Parents and first-time pilots want a small foldable camera quadcopter drone that fits a coat pocket, opens without tools, films forward or straight down, and survives beginners. It flies in living rooms and calm gardens, so it must hold its place without satellite signals and notice obstacles ahead, behind and at both sides. Live pictures go to a phone by Wi-Fi. The user swaps the battery by hand and charges it with the micro-USB lead in the box.

The buyer makes toys and hobby electronics. It has a toolroom, moulding presses, board lines, painting and final assembly, and regular suppliers of castings, turned parts, pressings, springs, rubber, motors, cells and packaging. It wants pieces that suit long runs and unskilled, quick assembly.

| Need | Target or limit |
|---|---|
| Volume | 100,000 a year |
| Take-off mass | 160 g |
| Flight time, still air | 12 min |
| Supply; mean power in flight | 3.7 V; 23 W |
| Full thrust | at least 1.7 times the weight |
| Folded, battery in | at most 160 x 125 x 70 mm |
| Open, blades turning | at most 380 mm in length and in width |
| Camera tilt | level to straight down in 1.5 s, always 2 mm clear of a hard floor |
| Arms | stay open at full power with a 3 g sideways jerk; fold with at most 1 N at the motor |
| Motor life | 500 flights |
| Knocks | 1 m drop onto carpet, nothing broken |
| Battery | goes in one way only; IEC 62133-2 and UN 38.3 |
| Surroundings | 0 to 40 °C, dry |
| Works cost | at most 28 US dollars |

# The design

Axes: x to the craft's right, y forward, z up from the flat of the belly.

**1. Loads to design for**
- Hover needs 0.160 × 9.81 = 1.57 N, or 0.39 N a rotor.
- For the drop I assume a stop within 10 mm: 1 m / 10 mm = 100 g. A 45 g battery then pulls on its latch with 44 N.
- For a landing at 1 m/s, stopped in 10 mm on one leg, the load is 0.16 × (50 + 9.8) = about 10 N.

**2. Rotors as large as the fold allows**
- Each rotor is 134 mm across: two 62 mm blades on pivots 5.2 mm from the axis.
- The four discs cover 0.057 m², so ideal hover power is 1.57^1.5 / √(2 × 1.2 × 0.057) = 5.3 W. At an assumed 25 % overall efficiency that is 21 W, plus about 2 W for electronics.
- Rotors of 100 mm would need 134/100 as much, about 28 W, and miss the power target.
- The front motors stand 192 mm apart, the rear ones 207 mm, and the pairs 180 mm from each other. Open, the craft measures about 341 x 314 mm.

**3. Direct brushless drive**
- Geared brushed motors are cheaper, but brushes are a poor bet for 500 × 12 min = 100 hours. I take 1303 outrunners with two ball bearings.
- With half the shaft power becoming useful lift, each needs 2.7 W at about 6,200 rpm, or 4.1 mN·m, against 5 rated and 8 peak. Thrust follows torque, so full thrust is about 1.9 times the weight.
- The blades are PA6, for toughness at 0.9 to 1.1 mm over most of the span. They swing on shoulder screws, so they give way to a knock and lie back for folding. Spin throws them out.

**4. Arms on two levels**
- With all arms on one level, both rotors on a side would fold their blades into the same plane. The inner pair would reach x = 45, and the outer pair, 27 mm wide, would have to lie beside it. That makes the craft 144 mm wide, against a limit of 125.
- So the front arms lie at z = 27 and the rear ones at z = 6. The rear motors fold in under the shoulders, and their highest blade edge passes about 0.7 mm below them.
- The rear arms are cranked by 5.5 mm. Straight ones would bring their beams' inner edges to about x = 18.5, inside the 20 mm waist.
- Folded size is 140 x 111 x 62 mm. The laid-back blades set the width; the pods alone need 101 mm.
- Two levels mean long front legs and short rear fins, all ending at z = -6.

**5. Hinges without metal pins**
- Steel pins with bushes would add pieces at four joints. Instead each arm's ring turns on a post moulded in the lower shell, and the upper shell closes over it. This serves the cost limit.
- The seam between the shells therefore runs at z = 27 in front, slopes down, and runs at z = 6 behind.
- A 0.3 mm leaf of 301 spring steel, backed by a flat one, presses its nose into notches in the ring. The open notch lies 5° past the stop, so the nose stays on its flank and presses the arm home.
- With 11 N, a 26° flank and friction of 0.2, it holds 11 × tan 37° × 5.5 mm = 0.046 N·m. A rear arm in a 3 g jerk asks 29.4 × (8.8 g × 92 mm + 5.8 g × 50 mm) = 0.032, plus 0.008 from the motor.
- Between notches the leaf is lifted by up to 0.85 mm, which gives about 940 MPa over its 18.9 mm span. That calls for full-hard strip.

**6. Camera tilt from inside the belly**
- A servo on the camera's axis would hang beside the nose, where knocks land. I put it 32 mm behind, inside the belly, with a 0.8 mm wire rod between equal 8 mm cranks. They work 45° each side of square, so the lever never falls below 5.7 mm.
- A torsion spring takes up the play with at most 2.7 N·mm. The servo is rated at 10 N·mm and turns 60° a second.
- The housing's front edge swings at a radius of 12.6 mm about z = 9. Its lowest point is z = -3.6, part-way through the tilt.

**7. Battery from the tail**
- One 1.8 Ah pouch cell holds 6.7 Wh; 12 min at 23 W takes 4.6. The gap over the cell is 1.7 mm, or 12 % of its thickness; soft foam fills it and yields as the cell swells.
- A belly hatch would cut a hole of about 25 x 68 mm in the floor that ties the rear hinges together, and would need a lid. The battery slides out rearward instead, held by a thumb latch. Chamfered top edges match the door's filled corners, so it enters one way up only; tail first, its thumb lip strikes the belly.
- Its own board guards and charges the cell, and a thermistor lies under the cell's wrap. Charging is done with the battery out.

**8. Seeing down and around**
- A downward camera in the belly cover measures drift.
- Four infrared emitters look out of a head on the canopy. One receiver under a light-guiding dome replaces four receivers, again for cost.

**9. Boards and wires**
- The main board, 74 x 31 mm, rides on four silicone grommets above the battery, which damps the vibration that reaches its inertial sensor. A second board behind the belly vents takes both cameras' ribbons and sends the pictures by Wi-Fi.
- Each arm brings three motor wires and two for its lights round the hinge's hub. Folding winds on about 10 mm, paid out by a loop inside. A clip on the deck grips the wires before their plug.
- Every connection made to the main board during final assembly is a plug. The two supply leads and the antenna are soldered on the bench.

**Making**
- Shells, belly cover, arms, deck, camera housing, head and battery case: injection-moulded ABS, with most walls 1.0 to 1.2 mm thick. Most drafted walls get 0.55 to 1°, and most shut-offs 2.2°. Inside corners are rounded against notches in a drop.
- Blades: moulded PA6. Visor, lenses and dome: moulded PC. The head, tail and arm lenses and the grilles each fit both sides, which saves tools.
- Circuit boards: FR4, with most parts placed by machine.
- Leaves: stamped strip. Camera spring and push rod: formed wire. Blade screws: cold headed, with rolled threads.
- Bought: motors, servo, cameras, cell, connectors, lamps, grommets and small screws.

**Assembly and service**
1. Fit camera back, spring, rod and camera front to the belly cover's fork. Fix the cover to the lower shell with three screws.
2. Screw in the video board and slide the servo onto the rod's free pin.
3. Screw in the deck with its contact block and main board.
4. Drop in leaves, lamps and closed arms; plug in the arms. One motor screw holds the motor to the open beam while its leads are laid.
5. Plug in the head, close the upper shell and drive eight screws from below.
6. Fit the blades by their pips, then slide in the battery.

A blade changes with one screw and fresh thread lock. Eight screws open the body.

**Check against the brief**
- Volume: not shown. Moulding, stamping and wire forming suit 100,000 a year, but cavities, cycle times and assembly time have to be worked out, not least for 800,000 blades.
- Mass: missed. Shells with belly cover, visor and deck 43 g, arms 23, motors 28, blades 7, battery 45, boards 14, camera drive 7 and head 4 add up to 171 g. 11 g must come off, first by thinner walls in the shells and deck, then by a smaller cell; how far has to be worked out against the drop and the 12 min.
- Flight time: to be tested. At 171 g, 12 min takes about 5.1 of 6.7 Wh.
- Supply: met, 3.7 V. Mean power: missed on estimate, about 25.5 W at 171 g. At 160 g it is back to 21 + 2 = 23 W, which leaves nothing over if the assumed efficiency is too high, so it has to be measured in hover.
- Thrust: to be tested; about 1.8 at 171 g.
- Folded size: met, 140 x 111 x 62 mm against 160 x 125 x 70. Open size: met, 341 x 314 mm against 380 each way.
- Tilt: range met. Floor gap missed at worst: it is 2.4 mm at the worst angle with the arms level, but about 1.5 mm when the hinges' play lets the legs rise. Legs and fins must grow by 1 mm, for 1.5 + 1 = 2.5 mm; the folded height becomes 63 mm. The 1.5 s is missed: 90° at 60° a second takes all of it, and starting and stopping come on top. The servo needs quicker gears, for which it has torque to spare, and is then to be timed.
- Arms: to be tested. Holding is 0.046 against 0.040 N·m; folding needs about 0.5 to 0.8 N.
- Motor life and drop: to be tested.
- Battery: one-way entry met; both standards to be tested.
- Surroundings: to be tested at 40 °C, and at 0 °C, where the cell's voltage sags and plastics are more brittle; the open vents suit dry use only.
- Cost: not costed, so still open; pieces, bought parts and labour have to be added up against the 28 dollars. Moulded hinges, shared lenses and the single receiver serve it.
- Holding place, noticing obstacles, live pictures: not shown. Drift, sensing range on all four sides and the Wi-Fi link are to be tested in rooms and gardens.

Weak spots still open:
- At full power about 15 A passes two blades a pole rated at 14 A together, so bursts must be short. The flight controller must throttle back by itself before the contacts overheat; a heating test has to set the time.
- The leaves work near their yield stress: 940 MPa against about 965 for full-hard 301, before tolerances, the nose's bend and fatigue. A longer span or less lift must bring the stress down, and the holding torque must then be worked out afresh.
- Ring play of 0.1 mm over a 9 mm collar lets a rear motor rock about 1 mm, so a folded rear blade can brush the shoulder 0.7 mm above it. That gap must grow beyond the rock, by a higher shoulder floor or lower rear arms, or the play must shrink.

The changes named above are not in the model below yet, and all of them must be made before its release.

design.py (build123d, millimetres) builds the pieces and their assembly, and ends with product, the parts list, where each made piece names the folder of its shop programs. Its other words: bodies: what moves as one, the first standing still; joins: how the copies of a body hold; joints: a tree, each at 0 in the pose drawn; after: joints that move first; holds_by: the pair that keeps a setting, or hand, or load; flexible: thin and springy; loops: pins that close a linkage; followers: pushed along until they touch; springs: their two ends; cables: drawn only; order: each copy with the way it comes from, and how far; show: about six seconds of the product at work; comes_out: pulls right out; bends: pressed aside as the other moves; limbs: a latch, tab or flap that bends as part of its piece; yearly: how many are made in a year; spec: the ratings, loads, sizes and flows of such a product; drives: what moves each axis; balances: it walks, flies, swims or balances. Part 1 of 3:

FILE: design.py
"""Folding camera quadcopter.

Pieces are drawn in the craft's frame: x to its right, y forward, z up from the flat of the belly."""

import functools
import math

from build123d import *


# ---------------------------------------------------------------- moulding and screws
WALL = 1.2
THIN = 1.0
DRAFT, SHUT_OFF = 0.7, 2.2  # degrees: on walls, and where steel shuts on steel
PILOT_D = 1.1  # for 1.4 mm thread-forming screws
CLEAR_D = 1.7
WELL_D = 3.1
BOSS_D = 3.4
SCREW_D, SCREW_L, SHORT_SCREW_L = 1.4, 5, 4
LEAD_IN = 0.3
CORNER_R, ROOT_R, SEAT_R = 0.6, 0.4, 0.2  # inside corners: between walls, at the roots of ribs and bosses, and where another piece seats

# ---------------------------------------------------------------- folding axes
FRONT_Z, REAR_Z = 27, 6  # mid-planes of the arms, and the two levels of the shells' seam
# An arm: hinge (x, y), mid-plane, 1 front or -1 rear, sweep from the cross axis, fold, length, crank
FRONT = dict(hinge=(26.5, 41), z=FRONT_Z, end=1, sweep=30.5, fold=110, length=80.7, crank=0)
REAR = dict(hinge=(24.3, -50.5), z=REAR_Z, end=-1, sweep=27.5, fold=117, length=92.1, crank=5.5)
NECK_H, BEAM_H, SLOT_H = 3.3, 4.4, 4.6  # each side of the mid-plane
POST_D, RING_BORE, HUB_D, RING_R = 5.6, 5.8, 8, 5.5
THRUST_D, END_PLAY, POST_TOP = 9, 0.05, NECK_H + 1.7
# Detent: the nose of a leaf, backed by a flat one, drops into a notch of the ring, open with 11 N and folded with 8, and holds about 0.05 N m
LEAF_ENDS, LEAF_W, LEAF_T, LEAF_CORNER, LEAF_SEAT, LEAF_DROP = (-7, 13.5), 4, 0.3, 0.4, 0.8, 0.3
NOSE_H, NOSE_ANGLE, NOSE_BEND_R, LEAF_PRELOAD = 1, 38, 1.4, 0.4
NOTCH_DEPTH, NOTCH_ANGLE, NOTCH_SPAN, NOTCH_R = 0.45, 26, 16, 1.2
NOTCH_PAST, NOTCH_LEAD_IN = 5, 0.8  # the open notch lies so many degrees past the stop, so the nose rests on its flank and presses the arm home
GUARD_GAP, GUARD_T, GUARD_H, GUARD_R = 1.6, 1.1, 0.7, 0.4  # a rib behind the leaves carries the wires over their edges

# ---------------------------------------------------------------- arms; s runs from the motor, v across
BEAM_PLAN = [(-73.6, -1.6, 1), (-67, -6.1, 2), (-13, -4.7, 8), (-6.5, -6.4), (-6.5, 6.4), (-13, 4.7, 8), (-70.8, 6.1, 1.5)]
FRONT_NECK = [(0, -4.9), (18, -4.9), (18, 5.3), (0, 5.3)]
REAR_NECK = [(-2, -2), (3.2, -4.1), (8.3, 0.3, 4), (30, 0.3), (30, 10.8), (6.5, 10.8, 6), (-3.1, 4.3)]
POD_R, POD_DEPTH, MOTOR_SEAT = 9.5, 6, 1.2
MOTOR_CIRCLE_R, MOTOR_HOLES, MOTOR_LUG_W = 5.5, (0, 120, 240), 4
POD_BOSS_TOPS = (0, 0, -WALL - 0.1)  # the last boss clears a screw's seat on the beam
POD_BOSS_END = 8.6  # the bosses run into the pod's wall
PEG_WEB = 2  # joins the peg's boss to the neck's floor
LEG_ANGLE, GROUND_Z = 60, -6
PIP_D, PIP_PITCH, PIP_S = 1.2, 2.2, -14.5
LENS_S, LENS_L, LENS_W, LENS_PITCH = -41.7, 19.2, 6.4, 27.5
LIGHT_BOARD, SMALL_BOARD_T, BOARD_CORNER = (33, 6), 0.8, 1
LIGHT_BOARD_Z, LENS_FLANGE = -2.15, 1.1

# ---------------------------------------------------------------- motors and blades, from the motor's seat
BELL_D, BELL_Z, BELL_TOP, PIVOT_TOP = 17, 2.4, 8.1, 9.3
STATOR_D, STATOR_Z, STATOR_H, TEETH, POLES = 13, 3, 3, 9, 12
SHAFT_D, BEARING_D, BEARING_W = 1.5, 4, 2  # 681X ball bearings
BEARING_Z = (0.4, 4.2)
PIVOT_R, EYE_D, EYE_H, EYE_BORE, BLADE_PLAY = 5.2, 6.4, 2.5, 2.7, 0.15
SHOULDER_D, SHOULDER_L, PIVOT_HEAD_D, PIVOT_HEAD_H, PIVOT_THREAD, PIVOT_THREAD_L = 2.5, 1.7, 3.8, 0.9, 1.6, 2.2
PIVOT_PITCH, PIVOT_BLANK, RECESS_DEPTH = 0.35, 1.37, 0.8
# span, leading edge, trailing edge, pitch angle, thickness
BLADE_ROWS = [(1.5, 2.6, -2.6, 0, 1.6), (5, 3.7, -4.1, 7, 1.5), (10, 5.4, -6.4, 15, 1.25), (16, 6.7, -8.2, 17, 1.1), (24, 7.4, -9.1, 16, 1), (32, 7.4, -8.9, 14, 0.95),
              (40, 6.9, -8, 12.5, 0.9), (48, 5.8, -6.6, 11, 0.9), (55, 4.4, -5, 10, 0.9), (60.5, 3.1, -3.4, 9.5, 0.9), (62, 2.3, -2.4, 9.5, 0.9)]
BLADE_MID, BLADE_CAMBER = 1.4, 0.035
# Aerofoil: share of the chord behind the leading edge, and share of the thickness there
AEROFOIL = [(0, 0.22), (0.03, 0.55), (0.1, 0.83), (0.3, 1), (0.65, 0.9), (0.9, 0.7), (1, 0.36)]

# ---------------------------------------------------------------- body; plans give the right half, tail to nose, as (x, y, corner radius)
WAIST, KEEL, BELLY_FLAT, KEEL_FRONT = 20, 16.8, 13.4, 38.6
SEAM_SLOPE = (-27, -17)  # where the seam climbs from the rear level to the front one
SHOULDER_Z = FRONT_Z - SLOT_H - WALL
SHOULDER = [(19, 7.3), (33.4, 26.5, 5), (30.4, 58.3, 3)]
NOSE = [(WAIST, 68.6, 2.4), (0, 70.9, 120)]
SHOULDER_RIDGE = [(15.5, 13), (23, 26.5, 3), (21.2, 54, 2), (15.5, 57.5), ]
SHOULDER_EDGE_Z, SHOULDER_TOP_Z = 32.6, 35.6
CHIN = [(13.5, 69), (0, 73.2, 3)]
TAIL = [(0, -66.8, 60), (WAIST, -63.7, 2.5)]
LOBE = [(25.8, -60.8, 6), (31.2, -51, 9), (30, -42.8, 6)]
LOBE_BELLY = [(0, -62.4, 90), (17, -62.2, 5), (24.6, -59.4, 5), (30.2, -51, 8), (29, -44.8, 5), (11, -32)]
LOBE_RIDGE = [(14, -60), (17.5, -61), (19, -57, 4), (21, -51, 6), (20.6, -45, 4), (17, -39), (14, -39)]
LOBE_EDGE_Z, LOBE_TOP_Z = 11.2, 16.5
# y, crest, crease x, crown, height at the side wall
CANOPY_ROWS = [(-68, 26.5, 15, 0.8, 22.5), (-65, 31.4, 14.7, 0.9, 25), (-60, 35.3, 14.1, 1, 27), (-52, 37.8, 12.1, 1, 28.5), (-40, 39.4, 9.8, 0.8, 29.6),
               (-27, 40.4, 8.3, 0.6, 30.4), (-13, 41, 9.2, 0.6, 31.2), (2, 41.2, 10.6, 0.7, 32), (18, 41.2, 12, 0.8, 33), (35, 40.6, 13.6, 1, 34),
               (50, 39.2, 16, 1.2, 34.4), (61, 37.4, 17.6, 1.3, 34), (67, 34.8, 18, 1.4, 32), (72, 30, 18, 1.4, 27.4)]
VISOR = [(10.6, 35.8, 2.5), (16, 67, 1.5), (0, 68.6, 120)]
VISOR_WINDOW = [(8.8, 37.8, 1.5), (13.4, 63, 1.5)]
TAIL_PANEL = [(7.4, -63.2, 1), (4.2, -36.5, 4.4)]
TAIL_ISLAND = [(5.9, -58.8, 1), (3.3, -37.6, 3.4)]
SCOOP = [(12.3, -37.5, 1), (15, -38.5, 1), (17, -41, 0.4), (17, -15.5, 0.8), (12.1, -16.5, 1.5), (9.9, -25.5, 12)]
GRILLE_AT, GRILLE_TILT, GRILLE_T = (13.1, -27, 35.25), (-3.2, 39), 1.2
GRILLE = [(-0.8, -9.2, 1), (2, -9.2, 1), (2.8, 0, 40), (2, 9.2, 1), (-0.8, 9.2, 1), (-3.3, 0, 14)]
COMB_PITCH = 1.75
BUTTON_Y, BUTTON_R, BUTTON_ROOT, BUTTON_NECK = -1.4, 2.9, -8.2, 1.7
BUTTON_GAP = 1.25  # leaves a blade of steel that the mould can bear
SHELL_SCREWS = [(27.7, 55, FRONT_Z - 2.4), (21.6, 30.6, SHOULDER_Z + 1.4), (20, -60.9, 2.6)]  # x, y, where the bosses meet
HINGE_SCREW_Z = 7.2
BOSS_WEB = 3  # joins the foremost bosses of the upper shell to its wall
SKID_X, SKID_PROFILE = (14.2, 16.8), [(-58.2, 0.5), (-56.8, -5, 1), (-49.8, -5, 2), (-41, 0.5)]
BELLY_POCKET = [(2, -51), (10.8, -51), (8.6, -18.3, 2.5), (2, -15.2)]
BELLY_POCKET_FLOOR = [(2.6, -50.4), (9.9, -50.4), (7.6, -22.6, 2), (2.6, -20.4)]
LATCH_NOTCH = [(11.8, -70), (11.4, -63), (8.8, -54.7, 1.5)]
HEAD_LENS = dict(at=(23.6, 59.2, FRONT_Z), width=6, long=6, short=3.4, lamp=0, socket=2.9)
TAIL_LENS = dict(at=(16.9, -62.8, REAR_Z), width=8, long=3.3, short=1.5, lamp=-1.3, socket=1.2)
CORNER_LENS_H = 5

# ---------------------------------------------------------------- belly cover, camera and its linkage
COVER_W, COVER_REAR, COVER_T = 12.7, -2.5, 2.1
COVER_SCREW_Y, FORK_SCREW = 35.6, (13.1, 41.7)
RIB_PITCH, VENT_ROWS, DUMMY_AT, FLOW_Y = 3.5, (9.2, 16.9, 24.9), (7.8, 35.4), 9.4
FOOT_X, FOOT_PROFILE = (10.1, 12.4), [(17.2, 0.5), (19.5, -4.5, 1), (25.5, -4.5, 2), (29.4, 0.5)]
TILT_Y, TILT_Z, TILT_RANGE = 61.5, 9, 90
CHEEK_IN, CHEEK_OUT, CHEEK_R, TRUNNION_D = 17.2, 24.4, 6.9, 3.6
CAMERA_W, CAMERA_H, CAMERA_FRONT, CAMERA_BACK, DRUM_R, DRUM_X = 25.2, 18, 10.4, 10.4, 6.3, 16.4
MODULE_W, MODULE_H, BARREL_D, BARREL_H = 8, 2.6, 5, 2.4
CRANK_R, CRANK_ANGLE, CRANK_X, ROD_L, ROD_D, ROD_BEND_R = 8, 135, (-4.35, -3.15), 32, 0.8, 1.2
ROD_X, ROD_TIP_X, ROD_PLAY = -5.6, -2.3, 0.3
SERVO_Y, SERVO_L, SERVO_W, SERVO_X, SERVO_EAR_X, SERVO_SLIDE = TILT_Y - ROD_L, 16, 8.2, (-1.2, 12.8), (1.6, 2.6), 2.15
# A torsion spring on the left trunnion turns the camera down against the rod with 1.4 to 2.7 N mm, and so takes up all play
SPRING_D, SPRING_R, SPRING_PITCH, SPRING_COILS, SPRING_BEND_R, SPRING_LEG, SPRING_WIND = 0.3, 2.15, 0.34, 7, 0.6, 4, 190
SPRING_X, SPRING_FLAT, SPRING_POST_X = -12.2, 1, -11.4
RIBBON_X, RIBBON_UP, RIBBON_W, RIBBON_PLUG_W = 6, 1, 6, 12.5  # of the nose camera; its plug has 24 ways at 0.5 mm pitch
SHELF_Z = (COVER_T + 0.05, COVER_T + 1.25)

# ---------------------------------------------------------------- battery, deck and boards
PACK_W, PACK_Z, PACK_TOP, PACK_FRONT, PACK_TAPER = 12.3, 3, 24, 1, 0.2
PACK_KEY = 2  # the top edges are chamfered like the door's corners, so the battery goes in one way up only
PACK_R = CORNER_R + THIN
PACK_PLAN = [(0, -67.5, 50), (PACK_W, -65.9, PACK_R), (PACK_W, PACK_FRONT, PACK_R)]
LATCH_W, LATCH_ROOT, LATCH_END, LATCH_LIFT, LATCH_RIDGE_Y = 9.7, -25, -15, 2.7, -53.3
LATCH_GAP = 0.8  # room for the gate's scar on the tongue's end
BARB_Y, BARB_Z, LATCH_T, LATCH_PEGS = LATCH_RIDGE_Y + 0.3, 2, 2.4, [(5, -20), (-5, -20)]
GRIP_RIBS, GRIP_LIP_Z = [(-57.4, 5.8), (-59.7, 7.4), (-62, 8.8), (-64.3, 9.4)], 0.7
CELL_SIZE, CELL_Y, CELL_Z, CUSHION = (22, 55, 14), -36.3, 7.3, (18, 50, 2)
PACK_BOARD, PACK_BOARD_Y, PACK_BOARD_Z, CHARGE_LAMP_X = (21.6, 16.8), -5.4, 12.8, 6.4
CONTACT_Z, CONTACT_BLADES, CONTACT_TAB_X = 17.6, (-3.75, -1.25, 1.25, 3.75), 2.5
DECK_Z, DECK_W, DECK_ENDS, SKIRT_X, SKIRT_H = PACK_TOP + 0.3, 15, (-56, 37), (12.9, 14), 5
DECK_SCREWS, WIRE_CLIPS = [(14.5, -45.6), (17, -4), FORK_SCREW], {1: 35, -1: -47}
MAIN_BOARD, MAIN_BOARD_Y, MAIN_BOARD_Z, MAIN_BOARD_T = (31, 74), -6, 27.6, 1.0
MAIN_MOUNTS, GROMMET_D, GROMMET_WAIST, GROMMET_BORE, GROMMET_LIP, GROMMET_SQUEEZE = (12, 31.5), 5.6, 4, 3, 0.8, 0.1
ARM_PLUG, LAMP_PLUG, PLUG_PITCH = (4.6, 33), (12.5, 15.5), 1.2  # Molex Pico-EZmate sockets, from the main board's middle
SWITCH_Y, SWITCH_H, SWITCH_TRAVEL, SWITCH_GAP, SWITCH_POST_D = 0, 4.3, 0.25, 0.3, 2
BUTTON_TILT = round(math.degrees((SWITCH_GAP + SWITCH_TRAVEL) / (SWITCH_Y - BUTTON_ROOT)), 2)
BAROMETER_AT, FOAM_SIZE, FOAM_POCKET = (-8.5, -2), (6, 6, 3), (3.5, 3.5, 1.5)
VIDEO_BOARD, VIDEO_BOARD_Y, VIDEO_BOARD_Z, VIDEO_MOUNT, VIDEO_REST = (31, 20), 12.5, 9, (13.2, 7), (13.2, -8.2)

# ---------------------------------------------------------------- obstacle head
HEAD_PAD_Z, HEAD_Z, HEAD_SEAM, HEAD_TOP, HEAD_Y = 39.3, 41.6, 48, 54.5, 18
HEAD_PLAN = [(9, 2, 1.5), (11.8, 13, 14), (11.8, 22, 30), (10, 35, 1.5)]
HEAD_ROOF = [(7.6, 3, 1), (9.6, 13, 14), (9.5, 22, 30), (8.7, 34.4, 1)]
HEAD_FOOT = [(6.2, 6, 2), (7.6, 13, 10), (7.6, 22, 20), (6.8, 31, 2)]
HEAD_SCREWS, SENSOR_BOARD, SENSOR_BOARD_Z = [(3.4, 9.4), (-3.4, 27.4)], (16, 24), 45
HEAD_SCREW_Z = HEAD_PAD_Z + 0.25
RECEIVER_SIZE, RECEIVER_WELL = (5, 4, 4), (8.6, 5.8)
DOME_D, DOME_PROUD = 4.4, 1.9
EMITTER_D, EMITTER_L = 3, 5.2
# Where each emitter's flange stands, and the way that it looks
EMITTERS = [((8.3, HEAD_Y), 0), ((0, 29.7), 90), ((-8.3, HEAD_Y), 180), ((0, 7.3), 270)]
ON_ITS_BACK = Pos(0, 0, HEAD_TOP + DOME_PROUD) * Rot(0, 180, 0)


# ================================================================ sketches and features
def lean(height, draft=DRAFT):
    return abs(height) * math.tan(math.radians(draft))


def polar(radius, degrees, about=(0, 0)):
    return about[0] + radius * math.cos(math.radians(degrees)), about[1] + radius * math.sin(math.radians(degrees))


def flipped(points):
    return [(-p[0], *p[1:]) for p in reversed(points)]


def both(half):
    """The whole plan from its right half."""
    return [*half, *flipped([p for p in half if p[0]])]


def pair(points):
    """Each place and its mirror image."""
    return [(side * p[0], *p[1:]) for p in points for side in (1, -1)]


def rectangle(x0, x1, y0, y1, r=0):
    return [(x0, y0, r), (x1, y0, r), (x1, y1, r), (x0, y1, r)]


def outline(points, inset=0, z=0):
    """A sketch at height z through anticlockwise corners (x, y, radius), moved in by inset."""
    spots, count = [Vector(p[0], p[1], z) for p in points], len(points)
    ways = [(spots[(k + 1) % count] - spots[k]).normalized() for k in range(count)]
    corners = []
    for k, point in enumerate(points):
        before, after = ways[k - 1], ways[k]
        inward = Vector(-before.Y - after.Y, before.X + after.X) / (1 + before.dot(after))
        at, turn = spots[k] + inward * inset, math.atan2(before.cross(after).Z, before.dot(after))
        if len(point) < 3 or not point[2]:
            corners.append([at])
            continue
        radius = max(point[2] - math.copysign(1, turn) * inset, 0.2)
        reach, rise = radius * math.tan(abs(turn) / 2), math.copysign(radius / math.cos(turn / 2) - radius, turn)
        corners.append([at - before * reach, at + inward.normalized() * rise, at + after * reach])
    edges = []
    for corner, following in zip(corners, corners[1:] + corners[:1]):
        edges += [Edge.make_three_point_arc(*corner)] if len(corner) > 1 else []
        edges.append(Edge.make_line(corner[-1], following[0]))
    return Face(Wire(edges))


def stack(*sketches):
    """A ruled loft through sketches."""
    return Solid.make_loft([sketch.outer_wire() for sketch in sketches], ruled=True)


def prism(points, z0, z1, draft=0, inset=0):
    """An outline drawn at z0 and extruded to z1, narrowing by the draft."""
    if draft:
        return stack(outline(points, inset, z0), outline(points, inset + lean(z1 - z0, draft), z1))
    return Solid.extrude(outline(points, inset, z0), (0, 0, z1 - z0))


def across(profile, x0, x1, draft=0):
    """A side profile (y, z) extruded from x0 to x1."""
    return Plane.YZ * prism(profile, x0, x1, draft)


def cone(at, d, z0, z1, draft=0):
    """A round of diameter d at z0, narrowing toward z1."""
    plane = Plane((at[0], at[1], z0), x_dir=(1, 0, 0), z_dir=(0, 0, math.copysign(1, z1 - z0)))
    if draft:
        return Solid.make_cone(d / 2, d / 2 - lean(z1 - z0, draft), abs(z1 - z0), plane)
    return Solid.make_cylinder(d / 2, abs(z1 - z0), plane)


def rod_along(start, way, d, length):
    return Solid.make_cylinder(d / 2, length, Plane(start, z_dir=way))


def twin(solid):
    """A solid and its mirror image on the left."""
    return [solid, solid.mirror(Plane.YZ)]


def cut(solids):
    add(solids, mode=Mode.SUBTRACT)


def pad(points, z0, z1, draft=0, mode=Mode.ADD):
    add(prism(points, z0, z1, draft), mode=mode)


def pocket(points, z0, z1, draft=0):
    pad(points, z0, z1, draft, Mode.SUBTRACT)


def bosses(places, d, tip, root):
    """Bosses of diameter d at the tip, with draft to the root."""
    add([cone(at, d, tip, root, -1) for at in places])


def holes(places, d, mouth, floor, draft=0):
    cut([cone(at, d, mouth, floor, draft) for at in places])


def inside_corners(part, x=(0, 99), y=(-99, 99), z=(-99, 99), longer=0):
    """The sharp inside edges whose middles lie within these spans, or at these levels, on the right and on the left."""
    spans = [span if isinstance(span, tuple) else (span - 0.05, span + 0.05) for span in (x, y, z)]
    sides, corners = {}, []
    for face in part.faces():
        for edge in face.edges():
            sides.setdefault(edge, []).append(face)
    for edge, faces in sides.items():
        at = edge @ 0.5
        if edge.length > longer and all(low <= value <= high for value, (low, high) in zip((abs(at.X), at.Y, at.Z), spans)):
            one, other = faces[0].normal_at(at), faces[-1].normal_at(at)
            if one.get_angle(other) > 25 and part.is_inside(at + (one - other) * 0.02):
                corners.append(edge)
    return corners


def round_inside(piece, radius, **where):
    fillet(inside_corners(piece.part, **where), radius)


def lead_ins(places, d, mouth, way):
    """Chamfers at the mouths of holes that run up (1) or down (-1)."""
    holes(places, d + 2 * LEAD_IN, mouth, mouth + way * (LEAD_IN + 0.1), 45)


def wells(places, seat, mouth):
    """Wells for screw heads, and the clearance holes beyond their seats."""
    holes(places, WELL_D, seat, mouth, -DRAFT)
    holes(places, CLEAR_D, seat, seat + math.copysign(WALL + 0.1, seat - mouth))


# ================================================================ shells
def on_arm(arm, u, v, folded=False):
    """A place on the right arm, in the body's plan; v is away from the side that it folds to."""
    heading = arm["sweep"] - folded * arm["fold"]
    x, y = polar(u, heading, polar(v, heading + 90))
    return arm["hinge"][0] + x, arm["hinge"][1] + arm["end"] * y


def below_seam():
    """All that lies under the seam between the shells."""
    return across([(-120, -40), (120, -40), (120, FRONT_Z), (SEAM_SLOPE[1], FRONT_Z), (SEAM_SLOPE[0], REAR_Z), (-120, REAR_Z)], -80, 80)


def arm_slots(way):
    """The openings that the arms swing in, above (1) or below (-1) their mid-planes; their ends are the stops."""
    lead = FRONT_NECK[-1][1] + 0.05
    front = [(WAIST + 0.2, 5), (44, 5), on_arm(FRONT, 24, lead), on_arm(FRONT, 0, lead), (WAIST + 0.2, 36)]
    (u0, v0), (u1, v1) = REAR_NECK[-1], REAR_NECK[-2][:2]
    stop_x = REAR["hinge"][0] + REAR_NECK[2][1] + 0.05
    rear = [on_arm(REAR, 2 * u1 - u0, 2 * v1 - v0 + 0.05), (44, -66), (44, -30), (stop_x, -30), (stop_x, -50), on_arm(REAR, (u0 + u1) / 2, (v0 + v1) / 2 + 0.05)]
    slots = [stack(outline(plan, -lean(height + 1, SHUT_OFF), arm["z"] - way), outline(plan, 0, arm["z"] + way * height))
             for plan, arm, height in ((front, FRONT, SLOT_H - 0.02), (rear, REAR, NECK_H + 0.3))]
    if way < 0:
        slots[0] = slots[0].fillet(CORNER_R, [slots[0].edges().group_by(Axis.Z)[0].sort_by(Axis.X)[0]])
    return [solid for slot in slots for solid in twin(slot)]


def pocket_wall(front, foot=0):
    """Plan of the wall behind a folded front arm; foot is stock for the round that the arm's slot leaves."""
    return [(WAIST - WALL - 0.1, 8), (WAIST - 1, 8), (WAIST + 0.4 + foot, 10.2 + 1.5 * foot), (WAIST + 0.4 + foot, front), (WAIST - WALL - 0.1, front)]


STOP_CORNERS = [dict(x=(WAIST - 0.5, WAIST + 0.5), y=(15, 20)), dict(x=(29, 30), y=(50, 51))]  # where the rib and the flange meet the walls


def front_stops(root):
    """A flange that stiffens the open arm's stop, and a rib that the folded arm rests on"""
    lead = FRONT_NECK[-1][1] + 0.15
    flange = [on_arm(FRONT, u, lead + v) for u, v in ((3.8, 0), (7.8, 0), (8.2, 1.1), (3.8, 1.1))]
    rib = [on_arm(FRONT, u, v, True) for u, v in ((22, -11.2), (23.2, -11.2), (23.2, -5.87), (22, -5.9))]
    return [prism(plan, FRONT_Z, root, -DRAFT) for plan in (flange, rib)]


def lens_notches():
    notches = []
    for lens, way, behind in ((HEAD_LENS, 1, 0.9), (TAIL_LENS, -1, 0.05)):
        (x, y, z), half = lens["at"], lens["width"] / 2 + 0.08
        y0, y1 = sorted((y - way * behind, y + way * 8))
        notches += twin(prism(rectangle(x - half - (way < 0), x + half, y0, y1), z - CORNER_LENS_H / 2 - 0.05, z + CORNER_LENS_H / 2 + 0.05))
    return notches


def pack_door(way):
    """The battery's opening in the tail, above (1) or below (-1) the seam; its upper corners are filled to key the battery."""
    door = prism(rectangle(-PACK_W - 0.75, PACK_W + 0.75, -72, -58), REAR_Z - way, DECK_Z if way > 0 else PACK_Z - 0.1, SHUT_OFF)
    peak = PACK_W - PACK_TAPER + PACK_TOP - PACK_KEY + 0.7
    return door & Plane.XZ * prism([(-peak, 0), (peak, 0), (0, peak)], 50, 80)


def leaf_x(arm):
    """The face of the detent leaf that its nose stands on."""
    return arm["hinge"][0] - RING_R + NOTCH_DEPTH + LEAF_PRELOAD - NOSE_H


def lower_hull(inset, radius=0):
    """The lower shell's skin, moved in by inset, and open above; the room inside has its knees rounded."""
    top, knee, nose = FRONT_Z + 1 + inset, 0.4 * inset, 0 if radius else 1

    def level(x, front, z, rear, r=1.8 + radius / 2):
        return outline(both([(x, rear), (x, front, r)]), inset, z)

    keel = stack(level(BELLY_FLAT + 0.6 * inset, KEEL_FRONT - 0.4, inset, -50), level(KEEL - 0.4, KEEL_FRONT - 0.35, 2.6 + knee, -50), level(KEEL, KEEL_FRONT, top, -50))
    flank = stack(level(KEEL - 1 + 0.6 * inset, 22.5 + 0.6 * inset, 3 + inset, -42, nose), level(WAIST - 0.3, 24.7, REAR_Z - 0.8 + 0.7 * inset, -42, nose),
                  level(WAIST - 0.25, 27.3, 9.5 + knee, -42, nose), level(WAIST, 27.6, top, -42, nose))
    tray_plan = both([*SHOULDER, (WAIST, 62.6), *NOSE])
    tray = stack(outline(tray_plan, inset + 0.5, SHOULDER_Z + inset), outline(tray_plan, inset + 0.08, SHOULDER_Z + 0.5 + inset), outline(tray_plan, inset, top))
    lobe_plan = both([(0, TAIL[0][1] - 0.3, 90), (WAIST - 0.4, TAIL[1][1] - 0.3, 4), *LOBE, (11, -28.6)])
    lobes = stack(outline(both(LOBE_BELLY), knee, inset), outline(lobe_plan, inset + 0.06, 1.6 + 0.9 * inset), outline(lobe_plan, inset, REAR_Z + 1 + inset))
    if radius:
        front = [edge for edge in flank.edges() if edge.center().Y > 0 and (abs(edge.center().X) > BELLY_FLAT or REAR_Z + 2 < edge.center().Z < SHOULDER_Z)]
        flank = flank.fillet(radius, [*flank.edges().filter_by(Axis.Y).group_by(Axis.Z)[1], *front])
        lobes = lobes.fillet(radius, lobes.edges().group_by(Axis.Z)[0])
    return keel.fuse(flank, tray, lobes).clean()


def nose_notch():
    """The way for the push rod and the camera's ribbon."""
    return prism(rectangle(ROD_X - 0.6, RIBBON_X + RIBBON_W / 2 + 0.8, KEEL_FRONT - 1.9, KEEL_FRONT + 1.2), TILT_Z - 0.5, FRONT_Z + 1, -SHUT_OFF)


def shell_wells():
    """x, y and the seat of each screw that closes the shells."""
    return pair([(x, y, z - WALL) for x, y, z in (*SHELL_SCREWS, (*REAR["hinge"], HINGE_SCREW_Z))])


@functools.cache
def make_lower_shell():
    room, tray = lower_hull(WALL / 2), SHOULDER_Z + WALL
    with BuildPart() as shell:
        add(lower_hull(0))
        cut(lower_hull(WALL, CORNER_R))
        add(twin(prism(pocket_wall(29.1, CORNER_R), SHOULDER_Z + 0.6, FRONT_Z + 1, DRAFT)))
        add(stack(outline(both([(12, 68.9), (11.9, 69), (0, 70.4, 3)]), 0, SHOULDER_Z + 1.5), outline(both([(13.6, 68.9), *CHIN]), 0, FRONT_Z + 1)))
        add(below_seam(), mode=Mode.INTERSECT)
        cut([*arm_slots(-1), pack_door(-1), nose_notch()])

        # Belly: two sunk panels, skids, the latch's notch and two gate marks
        add(twin(prism(BELLY_POCKET, 0.6, 2, inset=-THIN)))
        cut(twin(stack(outline(BELLY_POCKET, 0, -0.05), outline(BELLY_POCKET_FLOOR, 0, 1))))
        add(twin(across(SKID_PROFILE, *SKID_X) & prism(rectangle(*SKID_X, -62, -38), 0.6, -6, 2, 0.02)))
        pad(rectangle(-7, 7, LATCH_NOTCH[-1][1] - 0.5, LATCH_RIDGE_Y), 0.6, PACK_Z - 0.15)
        pocket(both(LATCH_NOTCH), -1, PACK_Z)
        holes([(0, -11.5), (0, -37.3)], 2.2, -1, 0.25)
        cut(prism(rectangle(-KEEL, KEEL, COVER_REAR - 0.6, COVER_REAR + 0.1), -1, 2.4) - lower_hull(0.25))  # the cover's seam runs on as a groove

        # Seat of the belly cover, with the battery's stops, the servo's shelf and the video board's posts
        add(twin(prism(rectangle(PACK_W - 2.7, KEEL, PACK_FRONT + 0.05, PACK_FRONT + 1.85), 0, PACK_Z + 2.6, DRAFT) & room))
        add([*twin(prism(rectangle(COVER_W - 1.2, KEEL, PACK_FRONT + 1, 26), 0, SHELF_Z[1]) & room), prism(rectangle(-KEEL, KEEL, 24.6, KEEL_FRONT), 0, SHELF_Z[1]) & room])
        pocket(rectangle(-COVER_W - 0.1, COVER_W + 0.1, COVER_REAR - 0.1, KEEL_FRONT + 1), -1, SHELF_Z[0])
        round_inside(shell, SEAT_R, x=COVER_W + 0.1, z=SHELF_Z[0], longer=10)
        round_inside(shell, CORNER_R, y=(PACK_FRONT + 3, KEEL_FRONT), z=SHELF_Z[1])
        servo_floor, (ear_left, ear_right) = TILT_Z - SERVO_W / 2, SERVO_EAR_X
        for x0, x1 in ((10.3, 11.5), (ear_left - 1.3, ear_right + SERVO_SLIDE + 1.4)):
            pad(rectangle(x0, x1, SERVO_Y - 4.2, SERVO_Y + 4.2), SHELF_Z[1] - 0.1, servo_floor)
        round_inside(shell, ROOT_R, y=(SERVO_Y - 5, SERVO_Y + 5), z=SHELF_Z[1])
        pocket(rectangle(ear_left - 0.08, ear_right + SERVO_SLIDE + 0.2, SERVO_Y - 3.08, SERVO_Y + 3.08), servo_floor, SHELF_Z[0])
        bosses([(0, COVER_SCREW_Y + 0.3)], BOSS_D + 0.6, 6.8, SHELF_Z[1] - 0.1)
        holes([(0, COVER_SCREW_Y)], PILOT_D, 0, 8)
        mounts, rests = (pair([(x, VIDEO_BOARD_Y + y)]) for x, y in (VIDEO_MOUNT, VIDEO_REST))
        bosses(mounts, BOSS_D - 0.2, VIDEO_BOARD_Z, SHELF_Z[1] - 0.1)
        bosses(rests, 3.1, VIDEO_BOARD_Z, SHELF_Z[1] - 0.1)
        holes(mounts, PILOT_D, VIDEO_BOARD_Z, VIDEO_BOARD_Z - 4.75, DRAFT)

        # A fin beside the push rod keeps its pins in the horn and the crank
        face = ROD_X - ROD_D / 2 - ROD_PLAY
        add(across([(24.7, SHELF_Z[1] - 0.1), (KEEL_FRONT - 0.5, SHELF_Z[1] - 0.1), (KEEL_FRONT - 0.5, TILT_Z + CRANK_R + 1), (24.9, TILT_Z + CRANK_R + 1)], face - 2, face + 1)
            & prism(rectangle(face - THIN, face, 20, 40), TILT_Z + CRANK_R + 1, SHELF_Z[0], -0.55) - nose_notch())
        round_inside(shell, ROOT_R, x=(-face - 0.3, THIN - face + 0.3), z=SHELF_Z[1], longer=10)

        # Posts that the fork hangs from
        x, y = FORK_SCREW
        bosses(pair([FORK_SCREW]), BOSS_D, TILT_Z, SHOULDER_Z + 0.3)
        add(twin(prism(rectangle(x - 0.65, x + 0.65, KEEL_FRONT - 0.6, y), SHOULDER_Z + 0.3, TILT_Z + 0.5, DRAFT)))
        round_inside(shell, ROOT_R, x=(x - 1, x + 1), y=(KEEL_FRONT - 0.6, y), z=(TILT_Z + 2, SHOULDER_Z - 2))
        holes(pair([FORK_SCREW]), PILOT_D, TILT_Z, TILT_Z + 4.5, DRAFT)

        # Battery rails with their ramps, walls that part the bay from the rear wires, and the deck's posts
        rail = [(-58.5, 0.6), (COVER_REAR - 0.5, 0.6), (COVER_REAR - 0.5, PACK_Z - 0.1), (-55, PACK_Z - 0.1), (-58.5, PACK_Z - 1.3)]
        add(twin(across(rail, PACK_W - 1.3, PACK_W + 1)))
        add(twin(prism(rectangle(PACK_W + 0.15, PACK_W + 1.55, -55, COVER_REAR - 0.5), 0.6, PACK_Z + 2.6, 1)))
        round_inside(shell, CORNER_R, x=PACK_W - 1.3, z=WALL, longer=20)
        round_inside(shell, SEAT_R, x=PACK_W + 0.2, z=PACK_Z - 0.1, longer=20)
        round_inside(shell, ROOT_R, x=(PACK_W + 1.4, PACK_W + 1.6), z=(WALL + 0.2, 2), longer=5)
        round_inside(shell, CORNER_R, x=(KEEL - 2, KEEL), z=(2.6, 3.2), longer=20)
        rear, middle, front = DECK_SCREWS
        add(twin(prism([(PACK_W + 0.5, DECK_ENDS[0]), (PACK_W + 1.9, DECK_ENDS[0]), (PACK_W + 1.9, rear[1]), (PACK_W + 0.2, rear[1]), (PACK_W + 0.2, DECK_ENDS[0] + 1.5)], 0.6, DECK_Z, 0.55)))
        add([cone(at, BOSS_D, DECK_Z, 0, -0.55) & room for at in pair([rear, middle])])
        add(twin(prism(rectangle(middle[0], WAIST, middle[1] - 1.4, middle[1] + 1.4), DECK_Z - 0.3, 0, -DRAFT) & room))
        bosses(pair([front]), BOSS_D, DECK_Z, SHOULDER_Z + 0.6)
        round_inside(shell, ROOT_R, x=(front[0] - 2, front[0] + 2), y=(front[1] - 2, front[1] + 2), z=tray)
        holes(pair(DECK_SCREWS), PILOT_D, DECK_Z, DECK_Z - 4.7, DRAFT)

        # Hinge posts with their thrust collars, the seats of the detent leaves and the wires' guards
        for arm, floor in ((FRONT, SHOULDER_Z + 0.6), (REAR, 0.6)):
            posts, z = pair([arm["hinge"]]), arm["z"]
            bosses(posts, THRUST_D, z - NECK_H - END_PLAY, floor)
            add([cone(at, POST_D + 0.06, z - NECK_H - 0.2, z + POST_TOP, 0.55) for at in posts])
            holes(posts, BOSS_D + 0.25, z + POST_TOP, floor + 0.6 if arm is FRONT else HINGE_SCREW_Z, DRAFT)
            if arm is FRONT:
                round_inside(shell, CORNER_R, x=(arm["hinge"][0] - 2, arm["hinge"][0] + 2), y=arm["hinge"][1], z=tray)
            round_inside(shell, LEAD_IN, x=(WAIST, 30), y=(arm["hinge"][1] - 3, arm["hinge"][1] + 3), z=z - NECK_H - END_PLAY, longer=POST_D)
            x, (rear, front) = leaf_x(arm), (arm["hinge"][1] + end for end in LEAF_ENDS)
            guard = x - GUARD_GAP - GUARD_T
            for y0, y1 in ((rear - 1.15, rear + LEAF_SEAT), (front - LEAF_SEAT, front + 1.15)):
                add(twin(prism(rectangle(guard + 0.3, x + 1.3, y0, y1), floor, z - LEAF_DROP, DRAFT) & room))
            crest = [(guard - 0.06, floor), (guard + GUARD_T + 0.06, floor), (guard + GUARD_T, z + GUARD_H, GUARD_R), (guard, z + GUARD_H, GUARD_R)]
            add(twin(Plane.XZ * prism(crest, 0.5 - rear, -0.5 - front) & room))
            round_inside(shell, ROOT_R, x=(guard - 0.1, guard + GUARD_T + 0.1), y=(rear, front), z=floor + 0.6, longer=5)
            cut(twin(prism(rectangle(guard - 0.2, x, rear - 1, rear + 1.2), z - LEAF_DROP, z + 1)))
            cut(twin(prism(rectangle(x - 2 * LEAF_T - 0.02, x + 0.25, rear - 0.15, front + 0.15), z - LEAF_DROP - LEAF_W, z)))
        add([solid for stop in front_stops(SHOULDER_Z + 0.6) for solid in twin(stop)])
        for corner in STOP_CORNERS:
            round_inside(shell, ROOT_R, **corner, z=(tray + 1, FRONT_Z - 1))

        # Screw wells, and tabs that register the upper shell
        for x, y, z in SHELL_SCREWS:
            add(twin(cone((x, y), WELL_D + 2 * THIN, z, SHOULDER_Z if y > 0 else 0, -DRAFT) & room))
            if y < 0:
                holes(pair([(x, y)]), BOSS_D + 0.2, z, REAR_Z, -DRAFT)
                cut(twin(prism(rectangle(x - 2, x + 0.98, y - 4, y), REAR_Z - CORNER_LENS_H / 2 - 0.05, REAR_Z)))
        for x, y, seat in shell_wells():
            wells([(x, y)], seat, SHOULDER_Z - 0.5 if y > 0 else -0.5)
        x, y, _ = SHELL_SCREWS[0]
        round_inside(shell, ROOT_R, x=(x - 3, x + 3), y=(y - 3, y + 3), z=tray, longer=8)
        for y in (-13, 2):
            add(twin(prism(rectangle(WAIST - WALL - 1.2, WAIST - 0.8, y, y + 3), FRONT_Z, 2, -DRAFT) & room))
            add(twin(prism(rectangle(WAIST - WALL - 1.2, WAIST - WALL - 0.15, y, y + 3), FRONT_Z, FRONT_Z + 1.5, DRAFT)))
        cut(lens_notches())

        # Roots of the deck's middle posts, the tabs, the shoulders, the skids, the bay's walls and the fork's posts
        round_inside(shell, ROOT_R, x=(WAIST - WALL - 0.3, WAIST - WALL), y=(middle[1] - 3, middle[1] + 3), z=(REAR_Z + 1, FRONT_Z - 1), longer=10)
        round_inside(shell, ROOT_R, x=(WAIST - 3, WAIST - 2), y=(-14, 6), z=(REAR_Z - 1, REAR_Z - 0.4), longer=3)
        round_inside(shell, ROOT_R, x=(WAIST - 0.5, WAIST + 0.2), y=(SHOULDER[0][1], SHOULDER[1][1]), z=SHOULDER_Z, longer=10)
        round_inside(shell, ROOT_R, x=(SKID_X[0] - 0.2, SKID_X[1] + 0.2), y=(SKID_PROFILE[0][0] - 1, SKID_PROFILE[-1][0]), z=0, longer=1)
        round_inside(shell, ROOT_R, x=PACK_W + 1.9, y=(DECK_ENDS[0], DECK_SCREWS[0][1]), z=WALL, longer=5)
        round_inside(shell, ROOT_R, x=PACK_W - 1.3, y=(-59, LATCH_RIDGE_Y), z=WALL, longer=5)
        round_inside(shell, ROOT_R, x=(WAIST, LOBE[0][0]), y=(-41, -36), z=(2.5, 2.9), longer=5)
        round_inside(shell, LEAD_IN, x=(WAIST - 2, WAIST + 2), y=FRONT["hinge"][1] + LEAF_ENDS[1] + 1.15, z=tray, longer=2.5)
        round_inside(shell, LEAD_IN, x=(FORK_SCREW[0] - 2, FORK_SCREW[0] + 3), y=(KEEL_FRONT + 0.4, FORK_SCREW[1] + 2), z=SHOULDER_Z, longer=1.5)
    return shell.part


@functools.cache
def canopy(depth):
    """All that lies under the canopy's skin, sunk by depth."""
    sections = []
    for k, (y, crest, crease, crown, edge) in enumerate(CANOPY_ROWS):
        before, after = CANOPY_ROWS[max(k - 1, 0)], CANOPY_ROWS[min(k + 1, len(CANOPY_ROWS) - 1)]
        along, fall = (after[1] - before[1]) / (after[0] - before[0]), (crest - crown - edge) / (WAIST - crease)
        top, flank = depth * math.hypot(1, along), depth * math.hypot(1, along, fall)
        knee = Vector(crease - (flank - top) / fall, y, crest - crown - top)
        foot = Vector(WAIST + 2, y, edge - 2 * fall - flank)
        bulge = (knee + foot) / 2 + Vector(0, 0, 0.025 * (WAIST - crease))
        right = [Vector(foot.X, y, 0), foot, bulge, knee]
        left = [Vector(-p.X, y, p.Z) for p in right]
        sections.append(Wire([Edge.make_line(*right[:2]), Edge.make_three_point_arc(*right[1:]), Edge.make_three_point_arc(knee, (0, y, crest - top), left[3]),
                              Edge.make_three_point_arc(*left[:0:-1]), Edge.make_line(left[1], left[0]), Edge.make_line(left[0], right[0])]))
    return Solid.make_loft(sections)


def upper_hull(inset, radius=0):
    """The upper shell's skin, moved in by inset, and open below; the room inside has its creases and eaves rounded."""
    plan, low = both([*TAIL, *NOSE]), REAR_Z - 1 - inset
    back = stack(outline(plan, inset - lean(FRONT_Z - low), low), outline(plan, inset + lean(18), FRONT_Z + 18)) & canopy(inset)
    wing, ridge = both([*SHOULDER, (WAIST - 1, 63)]), both(SHOULDER_RIDGE)
    shoulders = stack(outline(wing, inset, FRONT_Z - 1 - inset), outline(wing, inset + 0.1, SHOULDER_EDGE_Z - 0.7 * inset), outline(ridge, 0.3 * inset, SHOULDER_TOP_Z - inset))
    ear = [(14, -62), (WAIST - 0.9, TAIL[1][1]), *LOBE, (WAIST - 1, -34.6), (14, -34.6)]
    lobe = stack(outline(ear, inset, low + 0.3), outline(ear, inset + 0.1, LOBE_EDGE_Z - 0.7 * inset), outline(LOBE_RIDGE, 0.3 * inset, LOBE_TOP_Z - inset))
    if radius:
        back = back.solid().fillet(radius, [edge for edge in back.edges() if edge.bounding_box().min.Z > SHOULDER_Z - 2])
        shoulders = shoulders.fillet(radius, [edge for edge in shoulders.edges().group_by(Axis.Z)[2] if abs(edge.center().X) > WAIST])
    return back.fuse(shoulders, *twin(lobe)).clean()


GRILLE_PLACE = Pos(*GRILLE_AT) * Rot(-GRILLE_TILT[0], 0, 0) * Rot(0, GRILLE_TILT[1], 0)


def scoop(grow, sink):
    """The right air scoop, down to the plane that its grille lies on."""
    return prism(SCOOP, 24, 44, inset=-grow) & GRILLE_PLACE * prism(rectangle(-20, 20, -20, 20), -sink, 12)


def canopy_recesses(grow):
    """The visor's seat and the tail panel's groove, grown on all sides."""
    seat = prism(both(VISOR), 25, 45, inset=-grow - 0.1) - canopy(THIN + 0.05 + grow)
    panel = prism(both(TAIL_PANEL), 25, 45, inset=-grow) - canopy(0.5 + grow)
    return [seat, panel if grow else panel - prism(both(TAIL_ISLAND), 24, 46)]


def button_slot():
    with BuildSketch(Plane.XY.offset(36)) as slot:
        for radius, neck, mode in ((BUTTON_R + BUTTON_GAP, BUTTON_NECK + BUTTON_GAP, Mode.ADD), (BUTTON_R, BUTTON_NECK, Mode.SUBTRACT)):
            with Locations((0, BUTTON_Y)):
                Circle(radius, mode=mode)
                Rectangle(2 * neck, BUTTON_Y - BUTTON_ROOT, align=(Align.CENTER, Align.MAX), mode=mode)
    return slot.sketch

@functools.cache
def make_upper_shell():
    room = upper_hull(WALL / 2)
    with BuildPart() as shell:
        add(upper_hull(0))
        cut(upper_hull(WALL, CORNER_R).cut(*canopy_recesses(1.1), *twin(scoop(THIN, THIN))))
        cut([*canopy_recesses(0), *twin(scoop(0, 0))])
        pocket(both(VISOR_WINDOW), 25, 45)
        cut(prism(rectangle(-2.3, 2.3, VISOR[0][1] - 0.5, VISOR[0][1]), 25, 45) - canopy(THIN))  # room for the visor's gate
        cut(twin(prism(rectangle(GRILLE_AT[0] - 0.9, GRILLE_AT[0] + 0.7, GRILLE_AT[1] - 4.4, GRILLE_AT[1] + 4.4, 0.5), 28, 42)))  # air way behind the grille
        holes([(0, -61)], 1.3, 45, 25)  # breather for the barometer
        add(twin(prism(pocket_wall(31.5), FRONT_Z - 1, 42, -DRAFT) & room))
        add(twin(prism(rectangle(WAIST - 0.5, WAIST + 1.2, -32.5, -28, 0.4), REAR_Z - 1, REAR_Z + 3, 3)))  # buffers for the folded rear arms
        cut([below_seam(), *arm_slots(1), pack_door(1)])

        # Power button: a tongue with a ring on top and a stem down to the switch
        extrude(button_slot(), 8, mode=Mode.SUBTRACT)
        crest = max(row[1] for row in CANOPY_ROWS)
        add(cone((0, BUTTON_Y), 4.8, crest - 0.6, crest + 0.3))
        holes([(0, BUTTON_Y)], 3.2, crest + 1, crest + 0.15)
        bosses([(0, SWITCH_Y)], 2, MAIN_BOARD_Z + MAIN_BOARD_T + SWITCH_H + SWITCH_GAP, crest - 0.6)

        pad(both(HEAD_FOOT), HEAD_PAD_Z, HEAD_Z)
        pocket(rectangle(-3.1, 3.1, HEAD_Y - 4.1, HEAD_Y + 4.1, 1.3), 36, 45)
        holes(HEAD_SCREWS, CLEAR_D, 36, 45)
        holes(HEAD_SCREWS, WELL_D, 36, HEAD_SCREW_Z)

        # Sockets for the hinge posts, keepers over the detent leaves and screw bosses
        inside = [prism(rectangle(WAIST - 1, SHELL_SCREWS[1][0], 28.6, 35), FRONT_Z + 0.05, 42, -DRAFT), *front_stops(42)]
        x, y, _ = SHELL_SCREWS[0]
        inside.append(prism(rectangle(x, x + BOSS_D, y - BOSS_WEB / 2, y + BOSS_WEB / 2), FRONT_Z, 42, -DRAFT))
        for arm in (FRONT, REAR):
            face, x = arm["z"] + NECK_H + END_PLAY, leaf_x(arm)
            inside.append(cone(arm["hinge"], THRUST_D, face, face + 9, -1) - cone(arm["hinge"], POST_D + 0.1, face, face + 9, DRAFT))
            for y in (arm["hinge"][1] + LEAF_ENDS[0] + 0.4, arm["hinge"][1] + LEAF_ENDS[1] - 1.6):
                inside.append(prism(rectangle(x - 0.95, x + 0.5, y - 1, y + 1), arm["z"] - LEAF_DROP + 0.2, 42, -DRAFT))
        folded_neck = prism([on_arm(FRONT, u, v, True) for u, v, _ in rectangle(6, 14, FRONT_NECK[0][1] - 0.3, -3)], SHOULDER_Z, 43, DRAFT)
        for x, y, z in (*SHELL_SCREWS, (*REAR["hinge"], HINGE_SCREW_Z)):
            boss = cone((x, y), BOSS_D, z, 42, -DRAFT) - folded_neck
            inside.append(boss)
            if z < (FRONT_Z if y > 0 else REAR_Z):
                add(twin(boss & below_seam()))
        add([solid for feature in inside for half in (feature & room).solids() for solid in twin(half)])
        for arm in (FRONT, REAR):
            cut(twin(cone(arm["hinge"], POST_D + 0.1 + 2 * LEAD_IN, arm["z"] + NECK_H + END_PLAY, arm["z"] + NECK_H + END_PLAY + LEAD_IN + 0.1, 45) - cone(arm["hinge"], POST_D - 1, 0, 42)))
        for x, y, seat in shell_wells():
            holes([(x, y)], PILOT_D, seat + WALL, seat + SCREW_L + 0.6)
        cut(lens_notches())

        # Inside corners: under the lobes, in the front sockets, behind the folded arms, at the stops, and where shoulders and lobes meet the canopy
        round_inside(shell, CORNER_R, x=(WAIST, LOBE[-1][0]), y=(-44, -35), z=(LOBE_EDGE_Z - WALL, LOBE_EDGE_Z - 0.2), longer=8)
        x, y = FRONT["hinge"]
        round_inside(shell, ROOT_R, x=(x - THRUST_D / 2 + 1, x - 1.5), y=(y - 1, y + 1), z=(FRONT_Z + 4, SHOULDER_TOP_Z), longer=15)
        round_inside(shell, ROOT_R, x=(WAIST + 0.4, WAIST + 0.6), y=(18, 28), z=(SHOULDER_EDGE_Z, SHOULDER_TOP_Z - 0.6), longer=5)
        for corner in STOP_CORNERS:
            round_inside(shell, ROOT_R, **corner, z=(FRONT_Z + 1, FRONT_Z + 4), longer=4)
        round_inside(shell, CORNER_R, x=(WAIST - 3, WAIST - 1), y=(SHOULDER_RIDGE[0][1], SHOULDER_RIDGE[-1][1]), z=SHOULDER_TOP_Z, longer=10)
        round_inside(shell, ROOT_R, x=(WAIST, WAIST + 0.3), y=(-62, -35), z=(LOBE_EDGE_Z, LOBE_TOP_Z + 0.5), longer=3)
    return shell.part


def make_visor():
    with BuildPart() as visor:
        extrude(outline(both(VISOR), z=25), 20, dir=(0, 0, 1))
        add(canopy(0), mode=Mode.INTERSECT)
        cut(canopy(THIN))
    return visor.part


def make_grille():
    with BuildPart() as grille:
        extrude(outline(GRILLE), GRILLE_T, dir=(0, 0, 1))
        with BuildSketch(Plane.XY.offset(GRILLE_T)):
            with Locations(*[(1.5 * column - 0.2, COMB_PITCH * (row + column % 2 / 2)) for column, rows in ((-1, range(-2, 2)), (0, range(-4, 5)), (1, range(-4, 4))) for row in rows]):
                RegularPolygon(0.68, 6)
        extrude(amount=-0.25, mode=Mode.SUBTRACT)
        holes([(-0.2, COMB_PITCH * row) for row in (-2, 0, 2)], 1, 0, GRILLE_T)  # only three cells go through
    return grille.part


def corner_lens(lens):
    """A slanted block that shines along z, with a socket for a 3 mm lamp."""
    half = lens["width"] / 2
    with BuildPart() as block:
        pad(rectangle(-half, half, -CORNER_LENS_H / 2, CORNER_LENS_H / 2, 0.5), 0, lens["long"] + 1, DRAFT)
        slant = math.degrees(math.atan2(lens["long"] - lens["short"], lens["width"]))
        split(bisect_by=Plane(Pos(-half, 0, lens["long"]) * Rot(0, slant, 0)), keep=Keep.BOTTOM)
        holes([(lens["lamp"], 0)], EMITTER_D + 0.1, 0, lens["socket"])
    return block.part


def make_head_lens():
    return corner_lens(HEAD_LENS)


def make_tail_lens():
    return corner_lens(TAIL_LENS)


NOSE_SLOPE, NOSE_SECANT = math.tan(math.radians(NOSE_ANGLE)), 1 / math.cos(math.radians(NOSE_ANGLE))
NOSE_FOOT = (NOSE_H + NOSE_BEND_R * (NOSE_SECANT - 1)) / NOSE_SLOPE  # where the underside's flanks meet the flat


def make_detent_leaf():
    """The leaf runs along x; its nose stands on the origin and points along z."""
    (rear, front), inner, outer = LEAF_ENDS, NOSE_BEND_R, NOSE_BEND_R + LEAF_T
    peak, upper_foot = NOSE_FOOT * NOSE_SLOPE, NOSE_FOOT + LEAF_T * math.tan(math.radians(NOSE_ANGLE / 2))
    underside = [(rear, 0), (-NOSE_FOOT, 0, outer), (0, peak, inner), (NOSE_FOOT, 0, outer), (front, 0)]
    top = [(front, LEAF_T), (upper_foot, LEAF_T, inner), (0, peak + LEAF_T * NOSE_SECANT, outer), (-upper_foot, LEAF_T, inner), (rear, LEAF_T)]
    with BuildPart() as leaf:
        extrude(Plane.XZ * outline([*underside, *top]), LEAF_W / 2, both=True)
        fillet(leaf.edges().filter_by(Axis.Z), LEAF_CORNER)
    return leaf.part


def make_backing_leaf():
    """Lies behind the detent leaf and doubles its force, at the same stress."""
    with BuildPart() as leaf:
        extrude(outline(rectangle(*LEAF_ENDS, -LEAF_W / 2, LEAF_W / 2, LEAF_CORNER)), LEAF_T, dir=(0, 0, 1))
    return leaf.part


# ================================================================ belly cover with the camera fork
FORK_BACK = [(KEEL_FRONT + 0.6, TILT_Z), (KEEL_FRONT + 0.3, COVER_T)]


def fork_plan(chamfered):
    """The fork seen from below; its outer edge is chamfered toward the belly."""
    c, rear = 1.9 * chamfered, KEEL_FRONT + 0.15
    return both([(KEEL - 0.5 - c, rear), (17.2 - c, 44, 12), (20.2 - c, 52, 12), (CHEEK_OUT - c, 57.5, 5), (CHEEK_OUT - c, 65.5), (CHEEK_OUT - c - 3, 70.5), (CHEEK_IN, 70.5), (CHEEK_IN, 54.5, 8), (16.3, 50.3, 5), (10.8, 43.4, 5)])


def make_belly_cover():
    rear, top = KEEL_FRONT + 0.15, TILT_Z + CHEEK_R
    with BuildPart() as cover:
        # Fork: its plan, trimmed to its side view
        loft([outline(fork_plan(True), 0.16, -0.5), outline(fork_plan(False), 0.09, 4), outline(fork_plan(False), 0, TILT_Z), outline(fork_plan(False), 0.12, top + 1)], ruled=True)
        with BuildSketch(Plane.YZ):
            with BuildLine():
                Polyline((TILT_Y, top), (54, top), (47, TILT_Z), *FORK_BACK, (rear - 1, COVER_T), (rear - 1, 0), (40.7, 0), (43.6, 1.3), (TILT_Y, TILT_Z - CHEEK_R))
                ThreePointArc((TILT_Y, TILT_Z - CHEEK_R), (TILT_Y + CHEEK_R, TILT_Z), (TILT_Y, top))
            make_face()
        extrude(amount=30, both=True, mode=Mode.INTERSECT)
        cut(twin(prism([(18.3, 52.5, 0.5), (19.2, 52.5, 0.5), (23.1, 58, 2), (23.1, 65, 0.8), (18.5, 65, 0.8), (18.5, 55, 3)], top + 0.1, 4.8, DRAFT)))
        cut(twin(prism([(13.6, 45, 0.4), (16.2, 45, 0.4), (17.3, 48, 0.4), (16, 48, 0.4)], top, 5.4, DRAFT)))
        pocket(rectangle(-10, 10, FORK_BACK[0][0] + THIN, 42.2, 0.5), TILT_Z + 0.1, 2.2, 1)
        add(twin(rod_along((CHEEK_IN + 0.5, TILT_Y, TILT_Z), (-1, 0, 0), TRUNNION_D + 2.4, CHEEK_IN + 0.4 - DRUM_X)))
        add([rod_along((side * CHEEK_IN, TILT_Y, TILT_Z), (-side, 0, 0), TRUNNION_D, length) for side, length in ((1, 3), (-1, CHEEK_IN + SPRING_POST_X))])
        pocket(rectangle(SPRING_X - SPRING_D, SPRING_POST_X + 1, TILT_Y - 3, TILT_Y + 3), TILT_Z + SPRING_FLAT, top)  # flat for the spring's tang

        # Plate with its hook, sunk ribbed panel and vents
        pad(rectangle(-COVER_W, COVER_W, COVER_REAR, rear + 0.6), 0, COVER_T)
        pad(rectangle(-2.8, 2.8, COVER_REAR - 1.6, COVER_REAR + 1.2), WALL + 0.1, 2.5)
        cut(across([(-0.2, -0.1), (32.8, -0.1), (29.4, 0.7), (3.6, 0.7)], -9.7, 9.7))
        with BuildSketch(Plane.XY.offset(-1)):
            with Locations((0, 16.8)), GridLocations(RIB_PITCH, 0, 5, 1):
                SlotOverall(30, 0.8, rotation=90)
        extrude(amount=2.1, mode=Mode.SUBTRACT)
        with BuildSketch():
            with Locations(*[(RIB_PITCH * (k - 2.5), y) for k in range(6) for y in VENT_ROWS if y != VENT_ROWS[0] or k in (0, 5)]):
                SlotOverall(4, 1, rotation=90)
        extrude(amount=COVER_T, mode=Mode.SUBTRACT)
        with BuildSketch():
            with Locations(*pair([(1.5 * RIB_PITCH, VENT_ROWS[0])])):
                SlotOverall(4, 1, rotation=90)
        extrude(amount=COVER_T - THIN, mode=Mode.SUBTRACT)  # blind, as the camera's seat stands behind them
        for y in (-1.5, -0.5):
            cut(rod_along((-2.8, y, -0.1), (1, 0, 0), 0.7, 5.6))  # thumbnail grooves
        holes([(-10.6, -0.7)], 1.2, -1, COVER_T)  # reset hole

        # Rings: two dummies, and the bezel of the downward camera
        for d, z, mode in ((10.2, -1, Mode.ADD), (8.2, -0.05, Mode.SUBTRACT), (6.4, -0.5, Mode.ADD), (3.4, -0.1, Mode.SUBTRACT)):
            add([cone(at, d, 1.2 if mode == Mode.ADD else z, z if mode == Mode.ADD else -2) for at in pair([DUMMY_AT])], mode=mode)
        holes([polar(2.45, 60 * k, at) for at in pair([DUMMY_AT]) for k in range(6)], 0.8, -1, -0.25)
        add(cone((0, FLOW_Y), 9.2, 1.5, -0.7))
        holes([(0, FLOW_Y)], 6.6, -1, 0.4)
        frame = MODULE_W / 2 + 0.1
        add(prism(rectangle(-frame, frame, FLOW_Y - frame, FLOW_Y + frame), COVER_T - 0.1, COVER_T + 1.5, inset=-THIN))
        pocket(rectangle(-frame, frame, FLOW_Y - frame, FLOW_Y + frame), COVER_T, COVER_T + 2)
        holes([(0, FLOW_Y)], BARREL_D + 0.2, -1, COVER_T)

        add(twin(across(FOOT_PROFILE, *FOOT_X) & prism(rectangle(*FOOT_X, 14, 32), 0.6, -6, 2, 0.02)))
        wells(pair([FORK_SCREW]), TILT_Z - WALL, -1.5)
        holes([(0, COVER_SCREW_Y)], WELL_D, -1, COVER_T - THIN)
        holes([(0, COVER_SCREW_Y)], CLEAR_D, -1, COVER_T)
    return cover.part


# ================================================================ nose camera; z runs from the seam through the tilt axis
def camera_section(inset, z, narrow=0):
    x, y = CAMERA_W / 2 - narrow, CAMERA_H / 2
    return outline(both([(x - 4.2, -y, 4), (x, 3 - y, 2.5), (x, y - 3, 2.5), (x - 4.2, y, 4)]), inset, z)


def camera_hull(inset, front):
    if front:
        hull = stack(camera_section(inset, -inset), camera_section(inset + 0.15, CAMERA_FRONT - 2.4 - 0.5 * inset), camera_section(1.9 + 0.55 * inset, CAMERA_FRONT - inset))
    else:
        hull = stack(camera_section(inset, -inset), camera_section(inset + 0.1, 6.6 - 0.3 * inset), camera_section(1.3 * inset + 0.2, CAMERA_BACK + 0.3, 2.8))
        hull &= rod_along((-20, 0, 0), (1, 0, 0), 2 * (CAMERA_BACK - inset), 40)
    reach = DRUM_X - inset
    drum = rod_along((-20, 0, 0), (1, 0, 0), 2 * (DRUM_R - inset), 40) & prism(rectangle(-reach, reach, -8, 8), -inset, 8, DRAFT)
    return hull.fuse(drum).clean()
